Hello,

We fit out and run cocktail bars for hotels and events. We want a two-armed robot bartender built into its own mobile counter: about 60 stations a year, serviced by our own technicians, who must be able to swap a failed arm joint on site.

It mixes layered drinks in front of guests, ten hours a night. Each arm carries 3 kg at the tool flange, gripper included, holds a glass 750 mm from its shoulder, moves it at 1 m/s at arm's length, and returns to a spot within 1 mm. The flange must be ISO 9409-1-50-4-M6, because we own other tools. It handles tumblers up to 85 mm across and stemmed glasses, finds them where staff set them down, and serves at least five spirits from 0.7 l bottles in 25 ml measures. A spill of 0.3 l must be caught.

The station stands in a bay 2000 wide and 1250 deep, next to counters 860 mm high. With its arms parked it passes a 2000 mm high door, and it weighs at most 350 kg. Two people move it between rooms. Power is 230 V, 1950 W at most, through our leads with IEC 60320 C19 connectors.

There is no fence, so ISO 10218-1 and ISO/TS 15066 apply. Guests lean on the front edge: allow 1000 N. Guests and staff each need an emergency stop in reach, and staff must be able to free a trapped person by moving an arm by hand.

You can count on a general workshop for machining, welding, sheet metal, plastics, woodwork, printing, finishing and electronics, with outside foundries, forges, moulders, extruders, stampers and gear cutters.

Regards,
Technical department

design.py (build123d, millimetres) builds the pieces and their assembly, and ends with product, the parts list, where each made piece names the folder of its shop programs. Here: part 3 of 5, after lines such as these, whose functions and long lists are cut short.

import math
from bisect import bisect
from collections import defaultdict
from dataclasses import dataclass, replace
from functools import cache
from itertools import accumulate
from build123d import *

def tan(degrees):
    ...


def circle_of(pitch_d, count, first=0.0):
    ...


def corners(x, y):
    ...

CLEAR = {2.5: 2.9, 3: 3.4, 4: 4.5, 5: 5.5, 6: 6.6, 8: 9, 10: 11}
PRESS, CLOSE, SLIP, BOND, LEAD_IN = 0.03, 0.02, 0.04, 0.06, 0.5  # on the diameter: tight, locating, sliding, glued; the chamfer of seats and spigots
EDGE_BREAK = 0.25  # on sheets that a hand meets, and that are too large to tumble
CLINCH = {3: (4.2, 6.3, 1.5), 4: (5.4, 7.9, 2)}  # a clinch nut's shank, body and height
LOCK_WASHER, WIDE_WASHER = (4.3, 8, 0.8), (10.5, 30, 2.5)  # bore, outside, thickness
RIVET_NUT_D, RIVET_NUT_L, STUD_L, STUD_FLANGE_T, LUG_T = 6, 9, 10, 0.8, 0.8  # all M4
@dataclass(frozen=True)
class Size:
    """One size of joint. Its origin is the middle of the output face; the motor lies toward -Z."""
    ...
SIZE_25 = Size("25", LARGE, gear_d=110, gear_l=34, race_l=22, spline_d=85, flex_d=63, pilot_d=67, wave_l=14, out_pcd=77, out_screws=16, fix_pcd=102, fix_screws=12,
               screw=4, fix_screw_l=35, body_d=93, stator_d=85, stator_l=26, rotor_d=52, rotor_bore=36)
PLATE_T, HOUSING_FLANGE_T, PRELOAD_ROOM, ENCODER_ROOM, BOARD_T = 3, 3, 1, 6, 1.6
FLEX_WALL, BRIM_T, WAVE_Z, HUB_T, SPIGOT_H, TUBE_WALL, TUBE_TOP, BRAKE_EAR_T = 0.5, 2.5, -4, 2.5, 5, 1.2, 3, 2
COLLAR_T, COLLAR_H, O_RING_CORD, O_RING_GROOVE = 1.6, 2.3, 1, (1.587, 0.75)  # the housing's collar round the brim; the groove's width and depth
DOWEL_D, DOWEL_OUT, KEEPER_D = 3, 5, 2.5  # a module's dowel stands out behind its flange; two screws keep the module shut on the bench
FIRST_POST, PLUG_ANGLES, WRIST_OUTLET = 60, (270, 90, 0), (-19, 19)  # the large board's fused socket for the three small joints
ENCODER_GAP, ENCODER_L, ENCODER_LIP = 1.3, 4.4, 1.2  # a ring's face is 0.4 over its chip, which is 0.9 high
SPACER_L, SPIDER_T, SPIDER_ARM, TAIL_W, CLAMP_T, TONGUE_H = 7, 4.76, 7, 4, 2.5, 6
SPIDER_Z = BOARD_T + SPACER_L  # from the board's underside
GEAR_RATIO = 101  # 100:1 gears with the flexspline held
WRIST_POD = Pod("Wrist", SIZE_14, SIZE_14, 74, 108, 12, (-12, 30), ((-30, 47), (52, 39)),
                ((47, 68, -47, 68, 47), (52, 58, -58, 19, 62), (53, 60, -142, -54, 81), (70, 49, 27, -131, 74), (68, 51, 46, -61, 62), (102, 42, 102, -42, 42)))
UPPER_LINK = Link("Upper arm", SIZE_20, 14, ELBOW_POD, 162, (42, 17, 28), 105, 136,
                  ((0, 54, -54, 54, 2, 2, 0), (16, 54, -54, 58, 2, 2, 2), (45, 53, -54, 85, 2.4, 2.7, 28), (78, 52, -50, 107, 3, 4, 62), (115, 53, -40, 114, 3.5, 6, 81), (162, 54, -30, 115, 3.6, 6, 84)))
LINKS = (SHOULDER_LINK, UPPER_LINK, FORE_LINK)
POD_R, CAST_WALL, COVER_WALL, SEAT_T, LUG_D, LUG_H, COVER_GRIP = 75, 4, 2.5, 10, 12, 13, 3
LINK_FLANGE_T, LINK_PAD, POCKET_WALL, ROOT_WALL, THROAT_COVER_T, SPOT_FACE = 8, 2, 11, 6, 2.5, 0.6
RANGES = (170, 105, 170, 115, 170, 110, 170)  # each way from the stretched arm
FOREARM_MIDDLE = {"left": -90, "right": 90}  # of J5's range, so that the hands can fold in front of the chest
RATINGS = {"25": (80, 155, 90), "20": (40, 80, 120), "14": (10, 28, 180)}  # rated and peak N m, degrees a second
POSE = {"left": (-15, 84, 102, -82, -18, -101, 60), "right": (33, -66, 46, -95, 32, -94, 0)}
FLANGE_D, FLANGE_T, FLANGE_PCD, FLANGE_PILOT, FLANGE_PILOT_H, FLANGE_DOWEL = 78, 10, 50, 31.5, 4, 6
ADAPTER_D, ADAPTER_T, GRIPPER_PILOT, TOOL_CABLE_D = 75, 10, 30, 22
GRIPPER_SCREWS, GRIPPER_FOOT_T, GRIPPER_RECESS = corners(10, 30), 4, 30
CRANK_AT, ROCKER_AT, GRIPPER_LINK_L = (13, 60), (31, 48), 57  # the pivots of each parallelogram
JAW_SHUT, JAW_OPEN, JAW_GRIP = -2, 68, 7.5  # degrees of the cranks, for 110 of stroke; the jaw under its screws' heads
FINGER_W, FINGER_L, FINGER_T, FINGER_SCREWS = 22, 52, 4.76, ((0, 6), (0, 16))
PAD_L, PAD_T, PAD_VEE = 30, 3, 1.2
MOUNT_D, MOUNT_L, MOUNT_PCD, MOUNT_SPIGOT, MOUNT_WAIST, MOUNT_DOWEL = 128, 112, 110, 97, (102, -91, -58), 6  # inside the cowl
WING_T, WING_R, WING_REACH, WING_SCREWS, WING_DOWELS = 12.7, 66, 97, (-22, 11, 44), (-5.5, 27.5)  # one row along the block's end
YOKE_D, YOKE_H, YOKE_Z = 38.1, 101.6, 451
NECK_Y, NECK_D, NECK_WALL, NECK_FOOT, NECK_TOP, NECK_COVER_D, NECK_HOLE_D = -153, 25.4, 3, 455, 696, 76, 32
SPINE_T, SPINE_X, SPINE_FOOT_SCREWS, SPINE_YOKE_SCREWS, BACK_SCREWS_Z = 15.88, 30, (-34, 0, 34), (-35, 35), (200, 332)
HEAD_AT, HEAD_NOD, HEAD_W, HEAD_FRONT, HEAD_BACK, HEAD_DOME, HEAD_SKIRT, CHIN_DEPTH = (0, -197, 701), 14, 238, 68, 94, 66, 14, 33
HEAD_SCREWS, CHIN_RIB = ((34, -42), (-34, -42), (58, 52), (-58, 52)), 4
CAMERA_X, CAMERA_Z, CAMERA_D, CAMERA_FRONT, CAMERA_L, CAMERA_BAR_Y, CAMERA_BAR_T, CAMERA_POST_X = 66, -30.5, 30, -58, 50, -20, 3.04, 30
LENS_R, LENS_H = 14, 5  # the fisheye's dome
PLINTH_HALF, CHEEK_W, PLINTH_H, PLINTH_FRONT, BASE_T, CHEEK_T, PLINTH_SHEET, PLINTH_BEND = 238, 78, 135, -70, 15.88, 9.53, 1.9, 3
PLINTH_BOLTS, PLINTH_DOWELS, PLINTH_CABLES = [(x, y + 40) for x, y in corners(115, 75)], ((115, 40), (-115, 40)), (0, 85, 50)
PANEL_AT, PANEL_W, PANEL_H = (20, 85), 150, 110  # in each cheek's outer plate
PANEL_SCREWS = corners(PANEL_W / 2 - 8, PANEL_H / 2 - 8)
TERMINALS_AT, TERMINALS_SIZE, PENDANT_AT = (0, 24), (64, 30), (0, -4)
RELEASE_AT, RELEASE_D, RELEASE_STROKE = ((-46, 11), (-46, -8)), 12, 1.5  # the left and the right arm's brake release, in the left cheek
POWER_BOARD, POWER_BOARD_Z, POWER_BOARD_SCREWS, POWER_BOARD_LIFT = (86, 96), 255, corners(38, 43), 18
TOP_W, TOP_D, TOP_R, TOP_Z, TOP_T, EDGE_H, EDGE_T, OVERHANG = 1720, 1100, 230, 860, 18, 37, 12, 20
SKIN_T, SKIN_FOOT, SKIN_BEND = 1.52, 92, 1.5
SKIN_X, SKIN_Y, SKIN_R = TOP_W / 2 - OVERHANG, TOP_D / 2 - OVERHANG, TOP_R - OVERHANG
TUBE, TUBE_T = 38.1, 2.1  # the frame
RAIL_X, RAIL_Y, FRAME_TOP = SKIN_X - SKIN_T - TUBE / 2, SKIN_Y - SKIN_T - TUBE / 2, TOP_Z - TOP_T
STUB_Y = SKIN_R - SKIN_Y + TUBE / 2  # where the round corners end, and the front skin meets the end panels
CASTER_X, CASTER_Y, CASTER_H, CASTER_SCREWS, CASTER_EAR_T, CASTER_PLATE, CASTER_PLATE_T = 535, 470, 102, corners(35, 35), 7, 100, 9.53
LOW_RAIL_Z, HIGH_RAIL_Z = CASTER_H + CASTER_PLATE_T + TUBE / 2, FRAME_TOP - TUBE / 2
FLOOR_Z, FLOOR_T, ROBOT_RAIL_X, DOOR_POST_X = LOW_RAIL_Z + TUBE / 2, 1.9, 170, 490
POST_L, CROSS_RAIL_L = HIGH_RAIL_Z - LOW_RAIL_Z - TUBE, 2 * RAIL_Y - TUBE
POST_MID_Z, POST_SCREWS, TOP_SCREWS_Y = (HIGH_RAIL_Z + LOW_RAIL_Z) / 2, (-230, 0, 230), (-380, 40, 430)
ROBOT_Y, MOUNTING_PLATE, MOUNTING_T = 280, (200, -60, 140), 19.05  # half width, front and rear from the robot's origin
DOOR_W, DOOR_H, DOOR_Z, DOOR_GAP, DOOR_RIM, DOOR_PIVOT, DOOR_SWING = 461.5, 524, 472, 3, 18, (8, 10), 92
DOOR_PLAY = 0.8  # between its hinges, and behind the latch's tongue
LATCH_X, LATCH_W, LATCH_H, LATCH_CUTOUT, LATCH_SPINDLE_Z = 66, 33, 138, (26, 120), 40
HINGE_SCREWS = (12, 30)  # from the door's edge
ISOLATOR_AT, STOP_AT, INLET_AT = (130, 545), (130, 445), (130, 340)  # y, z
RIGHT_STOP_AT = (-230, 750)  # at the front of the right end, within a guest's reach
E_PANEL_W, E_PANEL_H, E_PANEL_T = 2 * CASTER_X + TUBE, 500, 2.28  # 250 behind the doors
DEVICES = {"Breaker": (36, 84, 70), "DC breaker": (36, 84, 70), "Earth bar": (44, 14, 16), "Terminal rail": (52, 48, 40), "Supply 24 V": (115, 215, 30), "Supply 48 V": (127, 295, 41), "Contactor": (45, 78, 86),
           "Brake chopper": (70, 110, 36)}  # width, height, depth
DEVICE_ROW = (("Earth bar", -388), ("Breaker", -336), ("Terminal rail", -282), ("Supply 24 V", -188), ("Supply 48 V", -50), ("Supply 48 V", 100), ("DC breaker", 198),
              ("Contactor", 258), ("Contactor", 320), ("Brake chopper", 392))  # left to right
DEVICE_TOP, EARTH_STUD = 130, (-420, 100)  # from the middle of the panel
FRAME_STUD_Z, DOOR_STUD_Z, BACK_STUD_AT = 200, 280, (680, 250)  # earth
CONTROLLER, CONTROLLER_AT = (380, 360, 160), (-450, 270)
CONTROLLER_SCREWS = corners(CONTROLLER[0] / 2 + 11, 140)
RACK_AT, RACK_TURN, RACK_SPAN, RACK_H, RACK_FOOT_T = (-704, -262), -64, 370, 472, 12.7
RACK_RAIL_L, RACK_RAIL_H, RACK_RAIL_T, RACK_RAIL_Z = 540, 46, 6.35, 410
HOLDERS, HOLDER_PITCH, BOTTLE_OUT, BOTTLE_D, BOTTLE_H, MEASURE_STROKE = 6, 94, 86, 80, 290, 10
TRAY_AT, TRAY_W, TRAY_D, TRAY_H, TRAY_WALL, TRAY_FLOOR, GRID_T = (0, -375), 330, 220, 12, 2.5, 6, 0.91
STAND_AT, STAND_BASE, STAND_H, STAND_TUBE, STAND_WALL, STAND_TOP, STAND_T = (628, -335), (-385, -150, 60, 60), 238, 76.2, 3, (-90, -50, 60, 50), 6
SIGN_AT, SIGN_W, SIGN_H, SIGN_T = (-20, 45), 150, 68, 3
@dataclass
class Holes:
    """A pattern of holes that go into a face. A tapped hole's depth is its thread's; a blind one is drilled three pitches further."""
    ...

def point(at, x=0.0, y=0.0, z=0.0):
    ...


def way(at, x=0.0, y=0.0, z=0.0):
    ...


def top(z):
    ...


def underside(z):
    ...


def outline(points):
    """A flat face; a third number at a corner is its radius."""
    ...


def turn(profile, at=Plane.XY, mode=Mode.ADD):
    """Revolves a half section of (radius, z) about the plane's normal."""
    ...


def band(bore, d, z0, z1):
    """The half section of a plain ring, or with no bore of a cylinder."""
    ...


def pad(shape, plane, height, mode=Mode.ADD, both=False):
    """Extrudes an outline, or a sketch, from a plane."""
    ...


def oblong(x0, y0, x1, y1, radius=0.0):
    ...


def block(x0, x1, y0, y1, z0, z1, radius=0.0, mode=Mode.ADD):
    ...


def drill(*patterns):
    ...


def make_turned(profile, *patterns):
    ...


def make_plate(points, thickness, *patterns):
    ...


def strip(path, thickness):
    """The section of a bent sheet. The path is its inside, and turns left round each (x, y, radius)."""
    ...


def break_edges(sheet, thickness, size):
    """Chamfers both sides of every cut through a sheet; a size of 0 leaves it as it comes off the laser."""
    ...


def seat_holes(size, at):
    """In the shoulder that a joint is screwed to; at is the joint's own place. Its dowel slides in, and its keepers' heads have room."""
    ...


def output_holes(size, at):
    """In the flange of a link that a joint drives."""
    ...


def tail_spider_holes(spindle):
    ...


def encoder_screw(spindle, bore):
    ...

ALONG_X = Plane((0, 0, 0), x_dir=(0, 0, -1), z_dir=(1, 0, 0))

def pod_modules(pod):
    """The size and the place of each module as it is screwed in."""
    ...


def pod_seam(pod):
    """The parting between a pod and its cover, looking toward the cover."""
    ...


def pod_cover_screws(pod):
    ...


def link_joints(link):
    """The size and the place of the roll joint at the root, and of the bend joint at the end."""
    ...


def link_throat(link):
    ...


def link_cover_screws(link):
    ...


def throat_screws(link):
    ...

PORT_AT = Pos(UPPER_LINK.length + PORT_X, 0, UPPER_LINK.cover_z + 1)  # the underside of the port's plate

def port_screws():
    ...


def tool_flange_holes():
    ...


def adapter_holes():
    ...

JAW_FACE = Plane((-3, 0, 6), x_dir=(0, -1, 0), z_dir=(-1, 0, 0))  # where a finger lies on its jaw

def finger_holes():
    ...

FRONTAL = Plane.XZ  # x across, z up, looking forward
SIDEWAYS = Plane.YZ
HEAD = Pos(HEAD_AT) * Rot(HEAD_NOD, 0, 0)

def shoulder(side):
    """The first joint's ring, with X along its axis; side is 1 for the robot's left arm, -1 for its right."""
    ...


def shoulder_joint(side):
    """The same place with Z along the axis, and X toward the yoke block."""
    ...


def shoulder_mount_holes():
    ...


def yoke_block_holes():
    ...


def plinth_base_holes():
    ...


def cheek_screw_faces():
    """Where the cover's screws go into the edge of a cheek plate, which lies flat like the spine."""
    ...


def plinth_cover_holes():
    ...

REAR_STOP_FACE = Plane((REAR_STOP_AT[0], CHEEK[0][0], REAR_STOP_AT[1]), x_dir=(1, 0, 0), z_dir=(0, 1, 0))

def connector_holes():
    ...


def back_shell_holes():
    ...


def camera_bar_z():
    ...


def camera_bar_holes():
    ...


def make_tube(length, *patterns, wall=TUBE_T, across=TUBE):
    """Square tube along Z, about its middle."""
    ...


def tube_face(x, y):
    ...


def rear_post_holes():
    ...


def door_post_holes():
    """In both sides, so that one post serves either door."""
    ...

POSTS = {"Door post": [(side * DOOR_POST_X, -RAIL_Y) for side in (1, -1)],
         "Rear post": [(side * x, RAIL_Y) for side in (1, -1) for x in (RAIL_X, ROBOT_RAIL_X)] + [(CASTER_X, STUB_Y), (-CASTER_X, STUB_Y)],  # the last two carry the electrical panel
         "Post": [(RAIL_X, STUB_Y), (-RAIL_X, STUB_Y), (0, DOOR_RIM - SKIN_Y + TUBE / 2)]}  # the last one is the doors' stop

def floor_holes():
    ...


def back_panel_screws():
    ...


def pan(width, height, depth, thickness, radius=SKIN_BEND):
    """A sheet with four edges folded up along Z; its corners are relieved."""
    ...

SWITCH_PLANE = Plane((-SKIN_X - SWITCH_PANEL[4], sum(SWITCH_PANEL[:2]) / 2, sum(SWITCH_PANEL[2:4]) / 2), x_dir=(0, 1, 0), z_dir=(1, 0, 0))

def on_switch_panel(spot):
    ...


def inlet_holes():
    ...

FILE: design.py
def hinge_reach():
    return DOOR_POST_X - TUBE / 2 - (DOOR_W + DOOR_GAP / 2 - DOOR_PIVOT[0])


def hinge_screws():
    return Holes(Plane((hinge_reach() - 4, 0, 0), x_dir=(0, 0, -1), z_dir=(-1, 0, 0)), [(run, 0) for run in HINGE_SCREWS], CLEAR[4], 4)


def make_hinge():
    """A pin on an angle, hidden behind the skin. Its origin is on the collar that the door rests on."""
    reach = hinge_reach()
    with BuildPart() as hinge:
        pad([(-6, -3.2), (-6, -7), (reach - 4, -7), (reach - 4, -38), (reach, -38), (reach, -3.2)], Plane.XZ, 7, both=True)
        turn([(0, 7), (3, 7, 1), (3, 0), (5, 0), (5, -3.2), (0, -3.2)])
        drill(hinge_screws())
    return hinge.part


def make_latch():
    """A flush handle with a key cylinder. It snaps into the door, whose outside is z = 0."""
    w, h = LATCH_CUTOUT
    with BuildPart() as latch:
        block(-LATCH_W / 2, LATCH_W / 2, -LATCH_H / 2, LATCH_H / 2, 0, 3, 3)
        block(0.1 - w / 2, w / 2 - 0.1, 0.1 - h / 2, h / 2 - 0.1, -18, 0)
        pad([(-w / 2 - 0.7, -SKIN_T), (1 - w / 2, -10), (w / 2 - 1, -10), (w / 2 + 0.7, -SKIN_T)], Plane.XZ, 30, both=True)
        block(-10, 10, -56, 56, 1, 3, 2, Mode.SUBTRACT)
        block(-8.5, 8.5, -28, 54.5, 1, 4, 2)
        turn([(0, 4), (8, 4, LEAD_IN), (8, 1), (0, 1)], Plane((0, -42, 0)))
        drill(Holes(underside(-18), [(0, -LATCH_SPINDLE_Z)], 10.06, 14))
    return latch.part


def make_latch_cam():
    """Its tongue reaches behind the post between the doors."""
    z = -DOOR_RIM - TUBE - DOOR_PLAY
    with BuildPart() as cam:
        turn([(0, -4.1), (5, -4.1), (5, -18.05), (7, -18.05), (7, z), (0, z)])
        block(-10, LATCH_X - 6, -9, 9, z - 3, z, 6)
    return cam.part


def make_caster():
    """A levelling caster, standing on its rubber foot with the wheel just off the floor."""
    with BuildPart() as caster:
        block(-45, 45, -45, 45, CASTER_H - CASTER_EAR_T, CASTER_H, 8)
        turn([(0, CASTER_H - CASTER_EAR_T), (34, CASTER_H - CASTER_EAR_T), (34, 86), (41, 80), (41, 22, 5), (30, 22), (30, 16), (36, 14), (36, 0, 3), (0, 0)])
        pad([(20, 22), (62, 22, 8), (62, 52, 10), (36, 82), (20, 82)], Plane.XZ, 24, both=True)
        turn([(0, 16), (31, 16, 3), (31, -16, 3), (0, -16)], Plane((46, 0, 34), z_dir=(0, 1, 0)))
        block(-45, -12, -45, 45, 42, 66, mode=Mode.SUBTRACT)
        turn([(0, 66), (10, 66), (10, 61), (33, 61, 2), (33, 47, 2), (10, 47), (10, 42), (0, 42)])
        drill(Holes(top(CASTER_H), CASTER_SCREWS, CLEAR[8], CASTER_EAR_T))
    return caster.part


# ---------------------------------------------------------------- Worktop

RACK = Pos(*RACK_AT, TOP_Z) * Rot(0, 0, RACK_TURN)  # X along the row, Y toward the robot


def worktop_holes():
    return [Holes(top(TOP_T), [point(RACK, side * RACK_SPAN / 2)[:2] for side in (1, -1)], CLEAR[10], TOP_T),
            Holes(underside(0), [(side * CASTER_X, -y) for side in (1, -1) for y in TOP_SCREWS_Y], 5, 10, blind=True)]


def worktop_cutouts():
    """The opening for the mounting plate, and the pocket for the drip tray."""
    (half, front, rear), (x, y) = MOUNTING_PLATE, TRAY_AT
    return oblong(-half - 3, ROBOT_Y + front - 3, half + 3, ROBOT_Y + rear + 3, 10), oblong(x - TRAY_W / 2 - 2, y - TRAY_D / 2 - 2, x + TRAY_W / 2 + 2, y + TRAY_D / 2 + 2, 7)


def make_worktop():
    opening, pocket = worktop_cutouts()
    with BuildPart() as worktop:
        pad([(TOP_W / 2, TOP_D / 2), (-TOP_W / 2, TOP_D / 2), (-TOP_W / 2, -TOP_D / 2, TOP_R), (TOP_W / 2, -TOP_D / 2, TOP_R)], Plane.XY, TOP_T)
        pad(opening, Plane.XY, TOP_T, Mode.SUBTRACT)
        pad(pocket, top(TOP_T - TRAY_H), TRAY_H, Mode.SUBTRACT)
        drill(*worktop_holes())
    return worktop.part


def make_sealant():
    """Keeps what is spilt out of the gap round the mounting plate"""
    half, front, rear = MOUNTING_PLATE
    with BuildPart() as seam:
        pad(worktop_cutouts()[0], top(-6), 6)
        block(-half, half, ROBOT_Y + front, ROBOT_Y + rear, -6, 0, 10, Mode.SUBTRACT)
    return seam.part


def make_worktop_edge():
    """Half the front and one end; the other half is the same, turned over."""
    x, y = TOP_W / 2 - EDGE_T, TOP_D / 2 - EDGE_T
    return make_plate(strip([(0, -y), (x, -y, TOP_R - EDGE_T), (x, TOP_D / 2)], EDGE_T), EDGE_H)


def make_rear_edge():
    return make_plate(oblong(EDGE_T - TOP_W / 2 + 0.1, 0, TOP_W / 2 - EDGE_T - 0.1, EDGE_H), EDGE_T)


def tray_well():
    return oblong(TRAY_WALL - TRAY_W / 2, TRAY_WALL - TRAY_D / 2, TRAY_W / 2 - TRAY_WALL, TRAY_D / 2 - TRAY_WALL, 7)


def make_drip_tray():
    """Routed from the solid, so that it has no seam to leak; it holds 0.4 l."""
    with BuildPart() as tray:
        block(-TRAY_W / 2, TRAY_W / 2, -TRAY_D / 2, TRAY_D / 2, 0, TRAY_H, 7 + TRAY_WALL)
        pad(tray_well(), top(TRAY_FLOOR), TRAY_H, Mode.SUBTRACT)
    return tray.part


def make_drip_grid(edge_break=EDGE_BREAK):
    with BuildPart() as grid:
        pan(TRAY_W - 10, TRAY_D - 10, TRAY_H - TRAY_FLOOR, GRID_T, 1)
        with BuildSketch():
            with GridLocations(20, 96, 15, 2):
                SlotOverall(80, 6, rotation=90)
        extrude(amount=GRID_T, mode=Mode.SUBTRACT)
        break_edges(grid, GRID_T, edge_break)
    return grid.part


def make_stand_base():
    return make_plate(oblong(*STAND_BASE, 12), STAND_T)


def make_stand_top():
    return make_plate(oblong(*STAND_TOP, 6), STAND_T)


def make_sign():
    with BuildPart() as sign:
        pad(strip([(SIGN_H * tan(15), SIGN_H), (0, SIGN_T, 4), (55, SIGN_T)], SIGN_T), SIDEWAYS, SIGN_W / 2, both=True)
    return sign.part


def make_tumbler():
    return make_turned([(42, 82), (39, 0, 3), (0, 0), (0, 12), (36.5, 12, 3), (39.5, 82)])


def make_cocktail_glass():
    return make_turned([(25, 212), (22, 165), (14, 128), (3.5, 116), (3.5, 8), (31, 2), (31, 0), (0, 0), (0, 122), (12.5, 130), (20.5, 166), (23.5, 212)])


def make_spoon(d):
    """A bar spoon, which leads the liquor down the glass."""
    return make_turned([(0, 95), (3, 92), (5, 84), (4, 74), (d / 2, 66), (d / 2, -15), (0, -15)])


# ---------------------------------------------------------------- Bottle rack


def rack_post_holes(side):
    return Holes(tube_face(0, side), [(RACK_RAIL_Z + z, 0) for z in (12, -12)], RIVET_NUT_D, TUBE_T)


def make_rack_post(side):
    """Mitred, with its long side toward +X; side is 1 for the front post."""
    with BuildPart() as post:
        add(make_tube(RACK_H).moved(Pos(0, 0, RACK_FOOT_T + RACK_H / 2)))
        split(bisect_by=Plane((0, 0, RACK_H - TUBE / 2), z_dir=(-1, 0, 1)), keep=Keep.BOTTOM)
        drill(rack_post_holes(side))
    return post.part


def make_rack_bar():
    with BuildPart() as bar:
        add(make_tube(RACK_SPAN + 2 * TUBE))
        for end in (1, -1):
            split(bisect_by=Plane((0, 0, end * RACK_SPAN / 2), z_dir=(-1, 0, end)), keep=Keep.BOTTOM)
    return bar.part


def rack_foot_holes():
    return [Holes(top(RACK_FOOT_T), [(0, 0)], 10, RACK_FOOT_T, "tap")]


def make_rack_foot():
    return make_plate(oblong(-24, -24, 24, 24, 5), RACK_FOOT_T, *rack_foot_holes())


def holder_spots():
    return [HOLDER_PITCH * (k - (HOLDERS - 1) / 2) for k in range(HOLDERS)]


def rack_rail_holes():
    face = top(RACK_RAIL_T)
    return [Holes(face, corners(RACK_SPAN / 2, 12), CLEAR[4], RACK_RAIL_T), Holes(face, [(x + side * 30, 0) for x in holder_spots() for side in (1, -1)], 4, RACK_RAIL_T, "tap")]


def make_rack_rail(edge_break=EDGE_BREAK):
    with BuildPart() as rail:
        block(-RACK_RAIL_L / 2 - 6, RACK_RAIL_L / 2 + 6, -RACK_RAIL_H / 2, RACK_RAIL_H / 2, 0, RACK_RAIL_T, 4)
        break_edges(rail, RACK_RAIL_T, edge_break)
        drill(*rack_rail_holes())
    return rail.part


BOTTLE_MOUTH = 62  # above the middle of the rail


def make_bottle_holder():
    """A ring for the measure, and a sleeve for the clamp's rod."""
    with BuildPart() as holder:
        block(-37, 37, 0, 4, -16, 16)
        block(-8, 8, 4, 22, -16, 238, 3)
        block(-5, 5, 8, 18, 100, 238, 2, Mode.SUBTRACT)
        block(-8, 8, 20, BOTTLE_OUT, 14, 26)
        turn(band(0, 40, 14, 26), Plane((0, BOTTLE_OUT, 0)))
        drill(Holes(top(26), [(0, BOTTLE_OUT)], 26 - 2 * PRESS, 12), Holes(Plane((0, 4, 0), x_dir=(1, 0, 0), z_dir=(0, 1, 0)), [(30, 0), (-30, 0)], CLEAR[4], 4))
    return holder.part


def make_bottle_clamp():
    """The holder's sprung rod, whose cap bears on the bottle's bottom."""
    cap = BOTTLE_MOUTH + BOTTLE_H
    with BuildPart() as clamp:
        block(-5, 5, 8, 18, 120, cap + 5, 2)
        block(-5, 5, 12, BOTTLE_OUT, cap, cap + 5)
        turn(band(0, 44, cap, cap + 5), Plane((0, BOTTLE_OUT, 0)))
    return clamp.part


def make_measure():
    """Cork, clear chamber of 25 ml, and the guide of the plunger."""
    return make_turned([(9.5, BOTTLE_MOUTH + 20, 1), (9.5, BOTTLE_MOUTH), (13, BOTTLE_MOUTH, 1), (13, 14), (21, 14, 3), (21, -38, 7), (11, -38), (11, -62), (7.03, -62), (7.03, -28),
                        (16, -24), (16, 6), (4, 8), (4, BOTTLE_MOUTH + 20)])


def make_plunger():
    """A glass lifts its cross bar, and the measure empties through it. Its valves are left out"""
    stop = -62 - MEASURE_STROKE
    with BuildPart() as plunger:
        turn([(0, -30), (7, -30), (7, stop), (11, stop), (11, -92), (5, -100), (0, -100)])
        block(-6, 6, -45, 45, -92, -86, 4)
        drill(Holes(top(-30), [(0, 0)], 6, 70))
    return plunger.part


def make_bottle():
    """Mouth down."""
    r = BOTTLE_D / 2
    with BuildPart() as bottle:
        with BuildSketch(Plane.XZ):
            add(outline([(9.5, 0), (14, 0), (17, 105, 30), (r, 140, 25), (r, BOTTLE_H, 7), (0, BOTTLE_H), (0, BOTTLE_H - 6), (r - 3, BOTTLE_H - 6, 4), (r - 3, 141, 22), (14, 106, 33), (9.5, 24)]))
        revolve(axis=Axis.Z)
    return bottle.part


# ---------------------------------------------------------------- Electrics


def device_screws(name):
    """In the ears of a unit whose terminals, along its upper edge, are at y = 0."""
    return [(0, 7), (0, -DEVICES[name][1] - 7)]


def electrical_panel_holes():
    return [Holes(top(E_PANEL_T), [(x + dx, DEVICE_TOP + y) for name, x in DEVICE_ROW for dx, y in device_screws(name)], CLINCH[4][0], E_PANEL_T)]


def electrical_panel_screws():
    return Holes(underside(0), [(side * CASTER_X, z) for side in (1, -1) for z in POST_SCREWS], CLEAR[4], E_PANEL_T)


def make_electrical_panel():
    """Equipped on the bench, and screwed in so that its breakers and terminals stand right behind the doors."""
    return make_plate(oblong(-E_PANEL_W / 2, -E_PANEL_H / 2, E_PANEL_W / 2, E_PANEL_H / 2, 5), E_PANEL_T, *electrical_panel_holes(), electrical_panel_screws())


def make_device(name):
    w, h, depth = DEVICES[name]
    with BuildPart() as device:
        block(-w / 2, w / 2, -h, 0, 0, depth, 2)
        block(-8, 8, -h - 13, 13, 0, 2, 3)
        drill(Holes(top(2), device_screws(name), CLEAR[4], 2))
    return device.part


def make_controller():
    w, d, h = CONTROLLER
    with BuildPart() as controller:
        block(-w / 2, w / 2, -d / 2, d / 2, 0, h, 10)
        block(-w / 2 - 20, w / 2 + 20, 20 - d / 2, d / 2 - 20, 0, 2, 4)
        drill(Holes(top(2), CONTROLLER_SCREWS, CLEAR[4], 2))
    return controller.part


def make_inlet():
    with BuildPart() as inlet:
        block(-26, 26, -16, 16, 0, 2, 5)
        block(-16, 16, -12, 12, -45, 0, 2)
        block(-14, 14, -10, 10, -18, 2, 2, Mode.SUBTRACT)
        drill(Holes(top(2), [(21, 0), (-21, 0)], CLEAR[3], 2))
    return inlet.part


def make_switch_body():
    """A 22 mm panel switch: bezel and threaded barrel. The contact block, which clips on behind the nut, is drawn round"""
    return make_turned([(5.03, 8), (20, 8, 2), (20, 0), (11, 0), (11, -14), (10, -14), (10, -50), (0, -50), (0, -12), (5.03, -12)])


def make_isolator_knob():
    with BuildPart() as knob:
        turn([(0, 14), (18, 14, 1), (18, 8.05), (5, 8.05), (5, -11), (0, -11)])
        block(-5, 5, -20, 20, 13, 34, 3)
    return knob.part


STOP_STROKE = 5


def make_stop_button():
    return make_turned([(0, 28), (12, 27), (20, 22), (20, 17), (9, 8 + STOP_STROKE), (5, 8 + STOP_STROKE), (5, -6), (0, -6)])


# ================================================================ Layout: where each copy sits, what it moves with, and when it goes in

SCREW_NAMES = {"ISO4762": "Cap screw", "ISO7380": "Button screw", "ISO10642": "Countersunk screw", "ISO4026": "Set screw"}
WORLD, ROBOT, OVER = Pos(), Pos(0, ROBOT_Y, FRAME_TOP + MOUNTING_T), Rot(180, 0, 0)
UP, DOWN, FORWARD, BACKWARD = (0, 0, 1), (0, 0, -1), (0, -1, 0), (0, 1, 0)
places, bodies, standard_parts, earths = defaultdict(list), defaultdict(list), {}, {}
order, joins, joints, drives, couples, loops, stops, tools, harnesses = ([] for _ in range(9))


@dataclass
class Module:
    """A joint in its place, with the copies that wires go to."""
    name: str
    size: Size
    at: Location
    board_at: Location
    board: str
    stator: str
    brake: str
    clamp: str


def place(name, at, body="frame", **joined):
    """Adds a copy; the keywords name how it is joined, and to what."""
    places[name].append(at)
    copy = f"{name}-{len(places[name])}"
    bodies[body].append(copy)
    joins.extend([copy, other, how] for how, others in joined.items() for other in ([others] if isinstance(others, str) else others))
    return copy


def place_of(copy):
    name, _, number = copy.rpartition("-")
    return places[name][int(number) - 1]


def put(steps, copies, at=WORLD, side=UP, travel=60):
    steps.append({"put": copies, "from": way(at, *side), "travel": travel} if any("put" in step for step in steps) else {"put": copies})


def fit(steps, name, at, side=UP, travel=60, body="frame", **joined):
    """Places a copy, and puts it in from one side of its own frame."""
    put(steps, [copy := place(name, at, body, **joined)], at, side, travel)
    return copy


def and_out(*moves):
    """Leads the last step's way on, out of the cabinet."""
    step = order[-1]
    travel = step.pop("travel")
    step["path"] = [[travel * v for v in step.pop("from")], *map(list, moves)]


def group(name):
    order.append({"group": name, "steps": (steps := [])})
    return steps


def screws(steps, standard, d, length, spots, body="frame", lift=0.0, sunk=8):
    """Those that clamp metal to metal in the robot are set with medium thread locker."""
    name = f"{SCREW_NAMES[standard]} M{d}x{length}"
    standard_parts[name] = {"bought": f"{standard} M{d}x{length}"}
    put(steps, copies := [place(name, at * Pos(0, 0, lift), body) for at in spots], spots[0], UP, length + sunk)
    return copies

def dowels(steps, d, length, spots, depth, host, body="frame", side=UP):
    standard_parts[f"Dowel {d}x{length}"] = {"bought": f"ISO2338 {d}x{length}"}
    put(steps, [place(f"Dowel {d}x{length}", at * Pos(0, 0, -depth), body, press=host) for at in spots], spots[0], side, length + 40)


def inserts(steps, d, length, spots, host):
    standard_parts[f"Insert M{d}x{length}"] = {"bought": f"INSERT M{d}x{length}"}
    put(steps, [place(f"Insert M{d}x{length}", at, press=host) for at in spots], spots[0], UP, length + 5)


def clinched(steps, name, at, d, *patterns, side=UP, travel=60, **joined):
    """A sheet whose nuts are pressed in from behind before it goes in."""
    order.insert(0, {"group": name.lower(), "steps": (aside := [])})
    standard_parts[f"Clinch nut M{d}"], sheet = {"bought": f"CLINCH M{d}"}, fit(aside, name, at, **joined)
    spots = [at * spot * Pos(0, 0, -holes.depth) * OVER for holes in patterns for spot in holes.places]
    put(aside, [place(f"Clinch nut M{d}", spot, press=sheet) for spot in spots], spots[0], UP, 140)
    put(steps, [f"@{name.lower()}"], at, side, travel)
    return sheet


def rivet_nuts(steps, host, holes):
    spots = [place_of(host) * spot for spot in holes.places]
    put(steps, [place("Rivet nut", at, press=host) for at in spots], spots[0], UP, 30)  # each is upset behind the tube's wall


def earth_stud(steps, host, at, body="frame", travel=30):
    """Welded on before the coating, and masked. Returns its washer; the wire's ring lies between that and the nut."""
    fit(steps, "Weld stud", at, UP, travel, body, weld=host)  # by capacitor discharge, over its whole foot
    washer = fit(steps, "Earth lock washer", at * Pos(0, 0, STUD_FLANGE_T), UP, travel, body)
    fit(steps, "Nut M4", at * Pos(0, 0, STUD_FLANGE_T + LOCK_WASHER[2] + LUG_T), UP, travel, body)
    return washer


def hinge(name, on, moves, at, axis=UP, **more):
    joints.append({"name": name, "type": "hinge", "on": on, "moves": moves, "at": point(at), "axis": way(at, *axis), **more})


def slide(name, on, moves, at, axis, stroke, **more):
    joints.append({"name": name, "type": "slide", "on": on, "moves": moves, "at": point(at), "axis": way(at, *axis), "range": [0, stroke], **more})


def encoder_ring(steps, kind, spindle, shaft_d, at, side, body):
    """Held by a set screw, so that brake, gear and bearings can be reached again."""
    fit(steps, f"{kind} encoder ring {spindle.name}", at, side, 40, body)
    screws(steps, "ISO4026", 2, 5, [at * spot for spot in encoder_screw(spindle, shaft_d).places], body, 5 - (spindle.ring_d - shaft_d) / 2, 50)


def lay_joint(arm, number, size, at, out_at, fixed, output):
    """One module, built aside. A bend joint's output holds the link before it, and its motor goes with the pod."""
    name, spindle, n, rotor = f"{arm} J{number}", size.spindle, size.name, f"{arm} J{number} rotor"
    motor, (shaft_steps, plate_steps, tube_steps, tail_steps) = [], (group(f"{name} {part}") for part in ("shaft", "plate", "tube", "tail"))
    housing = fit(motor, f"Motor housing {n}", at, body=fixed)
    _, dowel, keepers = seat_holes(size, at)
    dowels(motor, DOWEL_D, 14, dowel.places, DOWEL_OUT, housing, fixed)
    stator = fit(motor, f"Stator {n}", at, body=fixed, glue=housing)
    fit(motor, f"Wave spring {spindle.name}", at * Pos(0, 0, size.z_back + 1), body=fixed)
    plate = fit(plate_steps, f"Bearing plate {n}", at, body=fixed)
    fit(plate_steps, f"Lip seal {spindle.name}", at * Pos(0, 0, size.z_plate + spindle.bearing_w + 0.5), DOWN, 30, fixed, press=plate)
    fit(plate_steps, f"O ring {n}", at * Pos(0, 0, size.z_gear - O_RING_GROOVE[1] / 2), UP, 30, fixed)
    shaft = fit(shaft_steps, f"Rotor shaft {n}", at, body=rotor)
    magnets = fit(shaft_steps, f"Rotor {n}", at, DOWN, 70, rotor, glue=shaft)
    for z, side, seat in ((size.z_plate, UP, {"press": plate}), (size.z_wall - spindle.bearing_w, DOWN, {})):  # the rear ring slides in the housing, on the wave spring
        put(shaft_steps, [place(f"Bearing {spindle.bearing} inner ring", at * Pos(0, 0, z), rotor, press=shaft),
                          place(f"Bearing {spindle.bearing} outer ring", at * Pos(0, 0, z), fixed, **seat)], at, side)
    put(motor, [f"@{name} shaft"], at, UP, 80)
    put(motor, [f"@{name} plate"], at)
    flexspline, wave = place(f"Flexspline {n}", at, fixed), place(f"Wave generator {n}", at, rotor, press=shaft)
    spline = place(f"Circular spline {n}", out_at, output)
    put(motor, [flexspline, wave, spline, place(f"Crossed roller outer ring {n}", at, fixed), place(f"Crossed roller inner ring {n}", out_at, output)], at)
    screws(motor, "ISO4762", KEEPER_D, 12, [spot * OVER for spot in keepers.places], fixed, sunk=50)
    back, board_at, posts = at * Pos(0, 0, size.z_back), at * Pos(0, 0, size.z_board) * OVER, circle_of(spindle.post_pcd, 3, FIRST_POST)
    brake = place(f"Brake {spindle.name}", back, fixed)
    put(motor, [brake, place(f"Brake hub {spindle.name}", back, rotor, press=shaft), place(f"Brake disc {spindle.name}", back, rotor)], at, DOWN)
    put(motor, [place(f"Standoff {spindle.name}", back * Pos(x, y, -BRAKE_EAR_T) * OVER, fixed) for x, y in posts], at, DOWN)
    encoder_ring(motor, "Rotor", spindle, spindle.stub_d - CLOSE, at * Pos(0, 0, size.z_board + ENCODER_GAP), DOWN, rotor)
    hub = fit(tube_steps, f"Output hub {n}", out_at, body=output, glue=spline)
    fit(tube_steps, f"Cable tube {n}", out_at, DOWN, 20, output, press=hub)
    fit(tube_steps, f"Felt ring {spindle.name}", out_at, DOWN, 120, output)
    put(motor, [f"@{name} tube"], at, UP, 120)
    board = fit(motor, f"Drive board {spindle.name}", board_at, UP, 30, fixed)
    put(motor, [place(f"Spacer {spindle.name}", board_at * Pos(x, y, BOARD_T), fixed) for x, y in posts], board_at, UP, 30)
    encoder_ring(motor, "Output", spindle, spindle.tube_d, board_at * Pos(0, 0, BOARD_T + ENCODER_GAP) * Rot(0, 0, 130), UP, output)
    spider = fit(tail_steps, f"Tail spider {spindle.name}", spider_at := board_at * Pos(0, 0, SPIDER_Z), body=fixed)
    put(tail_steps, [place(f"Bearing {spindle.tail_bearing} inner ring", spider_at, output),  # it slides on the tube, so the spider comes off by hand
                     place(f"Bearing {spindle.tail_bearing} outer ring", spider_at, fixed, press=spider)], spider_at, DOWN, 20)
    clamp, (through, tapped, _) = fit(tail_steps, f"Cable clamp {spindle.name}", spider_at * Pos(0, 0, SPIDER_T), UP, 20, fixed), tail_spider_holes(spindle)
    screws(tail_steps, "ISO4762", 2.5, 6, [spider_at * spot for spot in tapped.places], fixed, CLAMP_T)
    put(motor, [f"@{name} tail"], board_at, UP, 30)
    screws(motor, "ISO4762", spindle.post_screw, 10, [spider_at * spot for spot in through.places], fixed)
    order.append({"group": name, "steps": motor})

    limit, angle, sense = RANGES[number - 1], POSE[arm][number - 1] - FOREARM_MIDDLE[arm] * (number == 5), 1 if number % 2 else -1
    rated, peak, speed = RATINGS[n]
    hinge(name, *(fixed, output)[::sense], at, range=[-limit - angle, limit - angle])
    hinge(rotor, fixed, rotor, at)
    couples.append({"follows": rotor, "drive": name, "ratio": sense * GEAR_RATIO, "between": [wave, spline if sense > 0 else flexspline], "unit": True})
    drives.append({"joint": name, "by": [stator, magnets], "rated": rated, "peak": peak, "speed": speed, "brake": True})
    wire_motor(arm, number, module := Module(name, size, at, board_at, board, stator, brake, clamp))
    return module


def seat_joint(steps, module, host, body, ring_d, proud=0):
    size, at = module.size, module.at
    put(steps, [f"@{module.name}"], at, UP, 130)
    screws(steps, "ISO4762", size.screw, size.fix_screw_l, seat_holes(size, at)[0].places, body, size.race_l + PLATE_T + HOUSING_FLANGE_T)
    fit(steps, f"Joint ring {ring_d}", at * Pos(0, 0, -proud), UP, 30, body, press=host)


def lay_link(link, at, body):
    """Its dowels are pressed in on the bench, flush with the back of each flange, and slide into the gears."""
    casting = fit(steps := group(body), f"{link.name} link", at, body=body)
    for size, spot in link_joints(link):
        dowels(steps, DOWEL_D, 14, output_holes(size, at * spot)[1].places, 14, casting, body, DOWN)
    put(order, [f"@{body}"], at, (1, 0, 0), 30)
    return casting


def bolt_output(module, at, body):
    holes, _ = output_holes(module.size, at)
    screws(order, "ISO4762", module.size.screw, 16, holes.places, body, -SPOT_FACE, 45)


def lay_gripper(arm, at, body):
    steps, unit, jaws, cranks = group(f"{arm} gripper"), [case := place("Gripper body", at, body)], [], []
    for letter, side in (("A", at), ("B", at * Rot(0, 0, 180))):
        crank, rocker, jaw = (f"{arm} {part} {letter}" for part in ("crank", "rocker", "jaw"))
        crank_at, rocker_at = (side * Pos(x, 0, z) for x, z in (CRANK_AT, ROCKER_AT))
        tip = crank_at * Pos(0, 0, GRIPPER_LINK_L)
        cranks.append(place(f"Gripper crank {letter}", crank_at, crank))
        unit += [cranks[-1], place("Gripper rocker", rocker_at, rocker), place("Gripper jaw", tip, jaw)]
        # Either hand shuts to JAW_SHUT when empty; the right one is stopped by the spoon
        hinge(crank, body, crank, crank_at, BACKWARD, **({"range": [JAW_SHUT * (arm == "left"), JAW_OPEN]} if letter == "A" else {}))
        hinge(rocker, body, rocker, rocker_at, BACKWARD)
        hinge(jaw, crank, jaw, tip, BACKWARD)
        loops.append({"between": [rocker, jaw], "at": point(rocker_at, z=GRIPPER_LINK_L), "axis": way(side, *BACKWARD)})
        jaws.append((jaw, tip * JAW_FACE.location))
    put(steps, unit)
    for jaw, face in jaws:
        finger = fit(steps, "Finger", face, BACKWARD, 60, jaw)
        screws(steps, "ISO4762", 3, 12, [face * spot * OVER for spot in finger_holes().places], jaw, FINGER_T + JAW_GRIP)
        fit(steps, "Finger pad", face * Pos(0, FINGER_L - PAD_L / 2, FINGER_T), BACKWARD, 40, jaw, glue=finger)
    put(order, [f"@{arm} gripper"], at, UP, 20)
    screws(order, "ISO4762", 4, 12, [at * Pos(x, y, GRIPPER_FOOT_T) for x, y in GRIPPER_SCREWS], body)
    couples.append({"follows": f"{arm} crank B", "drive": f"{arm} crank A", "ratio": 1, "between": cranks[::-1]})
    drives.append({"joint": f"{arm} crank A", "by": [case, cranks[0]], "rated": 10, "peak": 20, "speed": 75, "brake": True})  # no brake, but a worm that locks itself
    if arm == "right":
        fit(order, "Spoon", at * Pos(0, 0, CRANK_AT[1] + GRIPPER_LINK_L + JAW_FACE.origin.Z + FINGER_L - PAD_L / 2), UP, 35, jaw)  # both pads pinch it
    return case


def lay_port_cover(at, body):
    steps = group(f"{body} cover")
    plate = fit(steps, "Port plate", at * PORT_AT, body=body)
    fit(steps, "Port cap", at * PORT_AT, UP, 20, body, press=plate)
    fit(steps, "Upper arm link cover", at, UP, 20, body)
    screws(steps, "ISO7380", 2.5, 6, [at * PORT_AT * spot for spot in port_screws().places], body, COVER_WALL)
    put(order, [f"@{body} cover"], at, UP, 20)


def lay_arm(arm, side):
    names = ["frame", *(f"{arm} {part}" for link in LINKS for part in (f"{link.name.lower()} link", f"{link.pod.name.lower()} pod")), f"{arm} flange"]
    frames, at = [], ROBOT * shoulder(side)
    for link, roll, bend in zip(LINKS, POSE[arm][::2], POSE[arm][1::2]):
        frames += [at := at * Rot(roll, 0, 0), at := at * Pos(link.length, 0, 0) * Rot(0, 0, bend)]
        at *= Pos(link.pod.roll_x, 0, 0)
    frames.append(at * Rot(POSE[arm][6], 0, 0))

    at, (*_, rear, dowel) = ROBOT * shoulder_joint(side).location, shoulder_mount_holes()
    fit(order, f"Cowl {arm}", ROBOT * shoulder(side), (1, 0, 0), glue="Front shell-1")
    steps = group(f"{arm} mount")
    mount = fit(steps, "Shoulder mount", at)
    dowels(steps, MOUNT_DOWEL, 12, [at * spot for spot in dowel.places], 5.5, mount)
    put(order, [f"@{arm} mount"], at, UP, 120)
    screws(order, "ISO4762", 6, 25, [at * spot for spot in rear.places], lift=WING_T)
    modules, ties, covers = [lay_joint(arm, 1, SIZE_25, at, frames[0] * ALONG_X.location, *names[:2])], [], []
    seat_joint(order, modules[0], mount, "frame", MOUNT_D)
    for k, link in enumerate(LINKS):
        pod, (link_at, pod_at, next_at), (link_body, pod_body, next_body) = link.pod, frames[2 * k:2 * k + 3], names[2 * k + 1:2 * k + 4]
        (_, root_at), (_, end_at) = ((size, link_at * spot) for size, spot in link_joints(link))
        (_, bend_at), (_, roll_at) = pod_modules(pod)
        casting = lay_link(link, link_at, link_body)
        bolt_output(modules[-1], root_at, link_body)
        ties.append([fit(order, "Tie mount", link_at * spot, UP, 50, link_body, glue=casting) for spot in link_ties(link)])
        fit(order, f"{link.name} throat cover", link_at, link_throat(link).z_dir, 60, link_body)
        screws(order, "ISO10642", 3, 8, [link_at * spot for spot in throat_screws(link).places], link_body, THROAT_COVER_T)
        bend = lay_joint(arm, 2 * k + 2, pod.bend, pod_at * bend_at, end_at, pod_body, link_body)
        roll = lay_joint(arm, 2 * k + 3, pod.roll, pod_at * roll_at, next_at * ALONG_X.offset(pod.proud).location, pod_body, next_body)
        modules += [bend, roll]
        steps = group(pod_body)
        egg = fit(steps, f"{pod.name} pod", pod_at, body=pod_body)
        seat_joint(steps, bend, egg, pod_body, 2 * pod.fan[0][4])
        seat_joint(steps, roll, egg, pod_body, 2 * pod.fan[-1][4], pod.proud)
        put(order, [f"@{pod_body}"], link_at, DOWN, 20)
        bolt_output(bend, end_at, link_body)
        covers.append((link, link_at, link_body, pod_at, pod_body))

    at, body, (tapped, pin, sunk, dowel) = frames[6] * ALONG_X.offset(WRIST_POD.proud).location, names[7], tool_flange_holes()
    flange = fit(steps := group(body), "Tool flange", at, body=body)
    dowels(steps, DOWEL_D, 14, [at * spot for spot in dowel.places], 15, flange, body, DOWN)
    dowels(steps, FLANGE_DOWEL, 12, [at * spot for spot in pin.places], 5.5, flange, body)
    put(order, [f"@{body}"], at, UP, 30)
    screws(order, "ISO4762", 3, 12, [at * spot for spot in sunk.places], body, -sunk.counterbore[1])
    at *= Pos(0, 0, FLANGE_T)
    tools.append({"on": flange, "at": point(at), "payload_kg": 3})  # rated at the flange; the gripper takes 1 kg of it
    fit(order, "Gripper adapter", at, UP, 30, body)
    sunk = adapter_holes()[0]
    screws(order, "ISO4762", 6, 12, [at * spot for spot in sunk.places], body, -sunk.counterbore[1])
    gripper = lay_gripper(arm, at * Pos(0, 0, ADAPTER_T), body)
    wire_arm(arm, side, modules, frames, ties, gripper)

    for link, link_at, link_body, pod_at, pod_body in covers:
        if link is UPPER_LINK:
            lay_port_cover(link_at, link_body)
        else:
            fit(order, f"{link.name} link cover", link_at, UP, 20, link_body)
        screws(order, "ISO7380", 3, 8, [link_at * spot for spot in link_cover_screws(link).places], link_body, 2)
        fit(order, f"{link.pod.name} pod cover", pod_at, pod_seam(link.pod).z_dir, 30, pod_body)
        screws(order, "ISO4762", 3, 10, [pod_at * spot for spot in pod_cover_screws(link.pod).places], pod_body, COVER_GRIP, 45)


def lay_button(steps, name, kind, at, wall, stroke):
    """A switch in a sheet, with its nut behind."""
    switch, button = place(f"{kind} switch", at), place(f"{kind} button", at, f"{name} button")
    put(steps, [switch, button], at)
    fit(steps, "Switch nut" if kind == "Stop" else f"{kind} nut", at * Pos(0, 0, -wall) * OVER)
    slide(name, "frame", f"{name} button", at, DOWN, stroke, holds_by=[switch, button])


def lay_plinth():
    steps, inner = group("plinth"), PLINTH_HALF - CHEEK_W
    base = fit(steps, "Plinth base", ROBOT)
    walls, (x, y, _) = [], PLINTH_CABLES
    for side in (1, -1):
        walls.append(fit(steps, "Inner cheek", ROBOT * SIDEWAYS.offset(side * (inner + CHEEK_T / 2) - CHEEK_T / 2).location, BACKWARD, weld=base))
    clinched(steps, "Plinth cover", ROBOT, 4, *plinth_cover_holes(), travel=200, weld=[base, *walls])
    for side in (1, -1):
        fit(steps, "Outer cheek", ROBOT * SIDEWAYS.offset(side * (PLINTH_HALF - CHEEK_T / 2) - CHEEK_T / 2).location, (0, 0, side), weld=base)
    fit(steps, "Cable bush", ROBOT * Pos(x, y, BASE_T), press=base)
    mounts = [place("Tie mount", ROBOT * Pos(-100, y - 22 * k, BASE_T) * Rot(0, 0, 15), glue=base) for k in range(2)]
    steps.append({"put": mounts, "path": [[0, 0, 30], [80, 0, 0], [0, 0, 260]]})
    fit(steps, "Tie mount", ROBOT * Pos(78, -35, BASE_T) * Rot(0, 0, 20), UP, 260, glue=base)
    lay_button(steps, "rear stop", "Stop", ROBOT * REAR_STOP_FACE.location, PLINTH_SHEET, STOP_STROKE)
    for side in (1, -1):
        fit(steps, "Spine plate", ROBOT * SIDEWAYS.offset(side * SPINE_X - SPINE_T / 2).location, BACKWARD, 240)
    feet, _, pins = plinth_base_holes()
    screws(steps, "ISO4762", 8, 25, [ROBOT * spot for spot in feet.places], lift=-feet.counterbore[1])
    dowels(steps, 8, 24, [ROBOT * spot for spot in pins.places], 14, base)
    put(order, ["@plinth"])
    screws(order, "ISO4762", 10, 35, [ROBOT * Pos(x, y, -MOUNTING_T) * OVER for x, y in PLINTH_BOLTS], sunk=150)
    and_out((0, TOP_D, 0))


def lay_cheeks():
    edges = PLINTH_HALF - CHEEK_T / 2, PLINTH_HALF - CHEEK_W + CHEEK_T / 2
    for arm, side, name in (("left", 1, "Vent panel"), ("right", -1, "Connector panel")):
        at = ROBOT * Plane((side * PLINTH_HALF, *PANEL_AT), x_dir=(0, side, 0), z_dir=(side, 0, 0)).location
        if side > 0:
            fit(steps := group("vent panel"), name, at)
            for released, spot in zip(POSE, RELEASE_AT):
                lay_button(steps, f"{released} release", "Release", at * Pos(*spot, PLINTH_SHEET), PLINTH_SHEET, RELEASE_STROKE)
            put(order, ["@vent panel"], at)
        else:
            clinched(order, name, at, 3, *connector_holes())
        screws(order, "ISO7380", 4, 10, [at * Pos(x, y, PLINTH_SHEET) for x, y in PANEL_SCREWS])
        fit(order, f"Cheek cover {arm}", ROBOT * Pos(side * (PLINTH_HALF - CHEEK_W), 0, 0), UP, 20)
        for face in cheek_screw_faces():
            screws(order, "ISO7380", 4, 10, [ROBOT * SIDEWAYS.offset(side * x - CHEEK_T / 2).location * face.location for x in edges], lift=PLINTH_SHEET)
    for name, (x, y), holes in zip(("Terminal block", "Pendant socket"), (TERMINALS_AT, PENDANT_AT), connector_holes()):
        fit(order, name, at * Pos(x, y, PLINTH_SHEET))
        screws(order, "ISO4762", 3, 6, [at * spot for spot in holes.places], lift=2)
    fit(order, "Bridging plug", at * Pos(*PENDANT_AT, PLINTH_SHEET), press="Pendant socket-1")  # its coupling thread is left plain
    fit(order, "Louvre", at * Pos(0, 0, PLINTH_SHEET), glue="Connector panel-1")


def lay_head():
    at = ROBOT * HEAD
    fit(order, "Neck cover", ROBOT * Pos(0, NECK_Y, 0), (0, -0.3, 1), 130, glue="Front shell-1")
    neck = fit(order, "Neck", ROBOT * Pos(0, NECK_Y, 0), UP, 220)
    screws(order, "ISO4026", 6, 8, [ROBOT * spot for spot in yoke_block_holes()[3].places], lift=8 - (YOKE_D - NECK_D) / 2)
    chin = fit(order, "Chin", at, way(HEAD.inverse(), *UP), glue=neck)
    bar_at = at * Pos(0, CAMERA_BAR_Y, camera_bar_z())
    posts = [bar_at * Pos(side * CAMERA_POST_X, 0, 0) for side in (1, -1)]
    inserts(order, 3, 6, posts, chin)
    cameras = [place("Camera", at * Pos(side * CAMERA_X, CAMERA_BAR_Y, CAMERA_Z)) for side in (1, -1)]
    order.append({"put": cameras, "path": [[(16 + LENS_H) * v for v in way(at, *BACKWARD)], [50 * v for v in way(at, *UP)]]})
    fit(order, "Camera bar", bar_at)
    screws(order, "ISO7380", 3, 8, [bar_at * spot for spot in camera_bar_holes().places])
    wire_cameras()
    steps, bosses = group("head shell"), [at * Pos(x, y, -HEAD_SKIRT) * OVER for x, y in HEAD_SCREWS]
    inserts(steps, 3, 6, bosses, fit(steps, "Head shell", at))
    put(order, ["@head shell"], at)
    screws(order, "ISO4762", 3, 12, bosses, lift=6, sunk=30)


def lay_robot():
    lay_plinth()
    _, spine, chest, _, *ends = yoke_block_holes()
    yoke = fit(order, "Yoke block", ROBOT, FORWARD)
    screws(order, "ISO4762", 8, 45, [ROBOT * spot for spot in spine.places], lift=-spine.counterbore[1])
    for tapped, pin, turned, side in zip(ends[:2], ends[2:], (WORLD, Pos(0, 0, WING_T) * OVER), (UP, DOWN)):
        dowels(order, MOUNT_DOWEL, 12, [ROBOT * spot for spot in pin.places], 5.5, yoke)
        fit(order, "Yoke wing", ROBOT * tapped.face.location * turned, side)
        screws(order, "ISO4762", 8, 25, [ROBOT * spot for spot in tapped.places], lift=WING_T)
    put(order, [place("Standoff large", POWER_BOARD_AT * Pos(x, y, -POWER_BOARD_LIFT)) for x, y in POWER_BOARD_SCREWS], POWER_BOARD_AT, UP, 30)
    fit(order, "Power board", POWER_BOARD_AT, UP, 30)
    screws(order, "ISO4762", 3, 6, [POWER_BOARD_AT * Pos(x, y, BOARD_T) for x, y in POWER_BOARD_SCREWS])
    and_out((-30, 0, 0), (0, 400, 0))
    lay_cheeks()
    wire_plinth()

    steps = group("chest")
    shell = fit(steps, "Front shell", ROBOT)
    inserts(steps, 4, 8, [ROBOT * spot * OVER for spot in chest.places], fit(steps, "Chest block", ROBOT, BACKWARD, 200, glue=shell))
    fit(steps, "Belly block", ROBOT, BACKWARD, 100, glue=shell)
    for name in ("Lower bead left", "Lower bead right", "Upper bead left", "Upper bead right", "Bow tie"):
        fit(steps, name, ROBOT, FORWARD, 160, glue=shell)
    put(order, ["@chest"], ROBOT, FORWARD, 260)
    screws(order, "ISO4762", 4, 45, [ROBOT * spot * OVER for spot in chest.places], lift=YOKE_D)
    screws(order, "ISO7380", 4, 10, [ROBOT * spot for spot in plinth_cover_holes()[0].places], lift=6)
    lay_head()
    for arm, side in zip(POSE, (1, -1)):
        lay_arm(arm, side)
    for wire_up in (wire_mains, wire_drive_power, wire_control, wire_arm_link, wire_stops):
        wire_up()
    fit(order, "Back shell", ROBOT, BACKWARD, 160)
    screws(order, "ISO7380", 4, 12, [ROBOT * spot for spot in back_shell_holes()[0].places], lift=-0.5)


def lay_frame():
    """MIG welded; floor and skins are stitch welded to it from inside, and the whole is coated before the casters go on."""
    across, deep = Rot(0, 90, 0), Plane((0, 0, 0), x_dir=(0, 0, 1), z_dir=(0, 1, 0)).location
    posts = {}
    for z in (LOW_RAIL_Z, HIGH_RAIL_Z):
        def on_posts(y, *others):
            return [*others, *(post for (x, post_y), post in posts.items() if abs(post_y - y) < TUBE)]
        rear = fit(order, "Rear rail", Pos(0, RAIL_Y, z) * across, (-1, 0, 0), weld=on_posts(RAIL_Y))
        cross = {x: fit(order, "Bearer" if posts and abs(x) == CASTER_X else "Cross rail", Pos(x, 0, z) * deep, (1, 0, 0), weld=[rear, *(post for spot, post in posts.items() if spot == (x, STUB_Y))])
                 for x in (CASTER_X, -CASTER_X, *((ROBOT_RAIL_X, -ROBOT_RAIL_X) if posts else (0,)))}
        front = fit(order, "Front rail", Pos(0, -RAIL_Y, z) * across, (-1, 0, 0), weld=on_posts(-RAIL_Y, *cross.values()))
        sides = {}
        for side in (1, -1):
            stub = fit(order, "Stub rail", Pos(side * (RAIL_X + CASTER_X) / 2, STUB_Y, z) * across, (-1, 0, 0), weld=cross[side * CASTER_X])
            sides[side] = fit(order, "Side rail", Pos(side * RAIL_X, (RAIL_Y + STUB_Y - TUBE) / 2, z) * deep, (1, 0, 0),
                              weld=[stub, rear, *([posts[side * RAIL_X, STUB_Y]] if posts else [])])
        if not posts:
            for x, y in corners(CASTER_X, CASTER_Y):
                fit(order, "Caster plate", Pos(x, y, CASTER_H), DOWN, weld=[cross[x], rear if y > 0 else front])
            for name, spots in POSTS.items():
                for x, y in spots:
                    posts[x, y] = fit(order, name, Pos(x, y, POST_MID_Z), weld=rear if y > 0 else front if y != STUB_Y else cross.get(x) or sides[x / RAIL_X])
            clinched(order, "Floor", Pos(0, 0, FLOOR_Z), 4, *floor_holes(), travel=POST_L + 10, weld=[front, rear, *sides.values()])
            earths["frame"] = earth_stud(order, "Rear post-6", place_of("Rear post-6") * tube_face(0, -1).location * Pos(EARTH_STUD[1], 0, 0), travel=RAIL_Y)
            for name, post, facing in (("right door", "Door post-1", 1), ("left door", "Door post-2", 1), ("back panel", "Rear post-1", -1)):
                earths[name] = earth_stud(order, post, place_of(post) * tube_face(0, facing).location * Pos(FRAME_STUD_Z - POST_MID_Z, 0, 0), travel=RAIL_Y)
            for k in (1, 2):
                rivet_nuts(order, f"Door post-{k}", door_post_holes()[2 - k])
                and_out((0, -100, 0))
            for k in range(len(POSTS["Rear post"])):
                rivet_nuts(order, f"Rear post-{k + 1}", *rear_post_holes())
                and_out((0, TOP_D, 0))
    fit(order, "Mounting plate", Pos(0, ROBOT_Y, FRAME_TOP), weld=[cross[ROBOT_RAIL_X], cross[-ROBOT_RAIL_X]])
    fit(order, "Front skin", WORLD, FORWARD, 260, weld=[front, "Front rail-1", "Door post-1", "Door post-2", "Post-1", "Post-2"])
    fit(order, "Right end panel", SIDEWAYS.offset(SKIN_X - SKIN_T).location, weld=[sides[1], "Side rail-1", "Post-1"])
    end = fit(order, "Left end panel", SIDEWAYS.offset(-SKIN_X).location, DOWN, weld=[sides[-1], "Side rail-2", "Post-2"])
    clinched(order, "Switch panel", SWITCH_PLANE.location, 3, *inlet_holes(), side=DOWN, weld=end)
    for (x, y), swivel in zip(corners(CASTER_X, CASTER_Y), (-90, -90, 0, 90)):
        at = Pos(x, y, 0) * Rot(0, 0, swivel)
        fit(order, "Caster", at, DOWN)
        screws(order, "ISO4762", 8, 16, [at * Pos(dx, dy, CASTER_H - CASTER_EAR_T) * OVER for dx, dy in CASTER_SCREWS])


def lay_doors():
    for name, side in (("right", 1), ("left", -1)):
        at = Plane((side * (DOOR_W + DOOR_GAP) / 2, -SKIN_Y, DOOR_Z), x_dir=(side, 0, 0), z_dir=BACKWARD).location
        body, cam_body = f"{name} door", f"{name} latch"
        latch_at = Plane((side * LATCH_X, -SKIN_Y, DOOR_Z), x_dir=(1, 0, 0), z_dir=FORWARD).location
        door = fit(steps := group(body), "Door", at, body=body)
        stud = earth_stud(steps, door, Plane((side * (DOOR_W - 60), SKIN_T - SKIN_Y, DOOR_STUD_Z), z_dir=BACKWARD).location, body)
        put(order, [f"@{body}"], at, DOWN)
        pivot = Pos(point(at, DOOR_W / 2 - DOOR_PIVOT[0], 0, DOOR_PIVOT[1]))
        for end in (1, -1):
            hinge_at = pivot * Plane((0, 0, DOOR_PLAY * (end < 0) - end * DOOR_H / 2), x_dir=(side, 0, 0), z_dir=(0, 0, end)).location
            past_the_panel = (0, 2 * TUBE, 0), (side * 250, 0, 0), (0, TOP_D, 0)
            fit(order, "Hinge", hinge_at, DOWN, 12)
            and_out(*past_the_panel)
            screws(order, "ISO7380", 4, 12, [hinge_at * spot for spot in hinge_screws().places])
            and_out(*past_the_panel)
        latch = fit(order, "Latch", latch_at, UP, 40, body, snap=door)
        cam_at = latch_at * Pos(0, LATCH_SPINDLE_Z, 0) * Rot(0, 0, 90 + 90 * side)
        cam = fit(order, "Latch cam", cam_at, DOWN, 70, cam_body)
        and_out((side * (CASTER_X + LATCH_X), 0, 0), (0, TOP_D, 0))
        wire_earth(body, stud)
        hinge(body, "frame", body, pivot, (0, 0, side), range=[0, DOOR_SWING], after={cam_body: 90})
        hinge(cam_body, body, cam_body, cam_at, (0, 0, side), range=[0, 90], holds_by=[latch, cam])
        stops.extend([{"joint": body, "at": 0, "between": [door, "Post-3"]}, {"joint": body, "at": DOOR_SWING, "between": [door, "Front skin-1"]}])


def lay_electrics():
    steps, swing = group("switchgear"), 40
    panel = clinched(steps, "Electrical panel", E_PANEL_AT, 4, *electrical_panel_holes())
    earths["panel"] = earth_stud(steps, panel, E_PANEL_AT * Pos(*EARTH_STUD, E_PANEL_T))
    for name, x in DEVICE_ROW:
        fit(steps, name, at := E_PANEL_AT * Pos(x, DEVICE_TOP, E_PANEL_T), UP, 120)
        screws(steps, "ISO7380", 4, 10, [at * Pos(dx, y, 2) for dx, y in device_screws(name)], sunk=90)
    order.append({"put": ["@switchgear"], "turn": {"at": point(E_PANEL_AT, -E_PANEL_W / 2, 0, E_PANEL_T), "axis": UP, "angle": swing},
                  "path": [point(Rot(0, 0, swing), TOP_W)]})  # in at a slant through the open back
    screws(order, "ISO7380", 4, 10, [E_PANEL_AT * spot for spot in electrical_panel_screws().places])
    and_out((0, TOP_D, 0))
    at = Pos(*CONTROLLER_AT, FLOOR_Z + FLOOR_T)
    fit(order, "Controller", at, UP, 80)
    and_out((0, TOP_D, 0))
    screws(order, "ISO7380", 4, 10, [at * Pos(x, y, 2) for x, y in CONTROLLER_SCREWS])
    inlet_at, isolator_at, stop_at = (SWITCH_PLANE.location * Pos(*on_switch_panel(spot)) * OVER for spot in (INLET_AT, ISOLATOR_AT, STOP_AT))
    fit(order, "Mains inlet", inlet_at)
    screws(order, "ISO4762", 3, 6, [SWITCH_PLANE.location * spot for spot in inlet_holes()[0].places], lift=2)
    put(order, [place("Isolator", isolator_at), place("Isolator knob", isolator_at, "isolator knob")], isolator_at)
    fit(order, "Switch nut", isolator_at * Pos(0, 0, -SKIN_T) * OVER)
    hinge("isolator", "frame", "isolator knob", isolator_at, range=[0, 90], holds_by=["Isolator-1", "Isolator knob-1"])
    lay_button(order, "left stop", "Stop", stop_at, SKIN_T, STOP_STROKE)
    lay_button(order, "right stop", "Stop", SIDEWAYS.offset(SKIN_X).location * Pos(*RIGHT_STOP_AT), SKIN_T, STOP_STROKE)


def lay_worktop():
    steps, at = group("worktop"), Pos(0, 0, FRAME_TOP)
    worktop = fit(steps, "Worktop", at)
    fit(steps, "Worktop edge", at * Pos(0, 0, -EDGE_H), DOWN, glue=worktop)
    fit(steps, "Worktop edge", at * Rot(0, 180, 0), glue=worktop)
    fit(steps, "Rear edge", Pos(0, TOP_D / 2, FRAME_TOP - EDGE_H) * FRONTAL.location, FORWARD, glue=worktop)
    spots = [at * spot for spot in worktop_holes()[1].places]
    inserts(steps, 4, 8, spots, worktop)
    put(order, ["@worktop"])
    for side in (1, -1):
        screws(order, "ISO7380", 4, 10, [at for at in spots if at.position.X * side > 0], lift=TUBE_T, sunk=120)
        and_out((2 * side * TUBE, 0, 0), (0, TOP_D, 0))
    order.append({"put": [place("Sealant", Pos(0, 0, TOP_Z), glue=[worktop, "Mounting plate-1"])], "in_place": "poured"})


def close_cabinet():
    panel = fit(steps := group("back panel"), "Back panel", at := Pos(0, SKIN_Y, 0) * FRONTAL.location)
    stud = earth_stud(steps, panel, at * Pos(*BACK_STUD_AT, SKIN_T))
    put(order, ["@back panel"], at, FORWARD, 45)
    wire_earth("back panel", stud)
    screws(order, "ISO7380", 4, 10, [at * spot * OVER for spot in back_panel_screws().places], lift=SKIN_T)
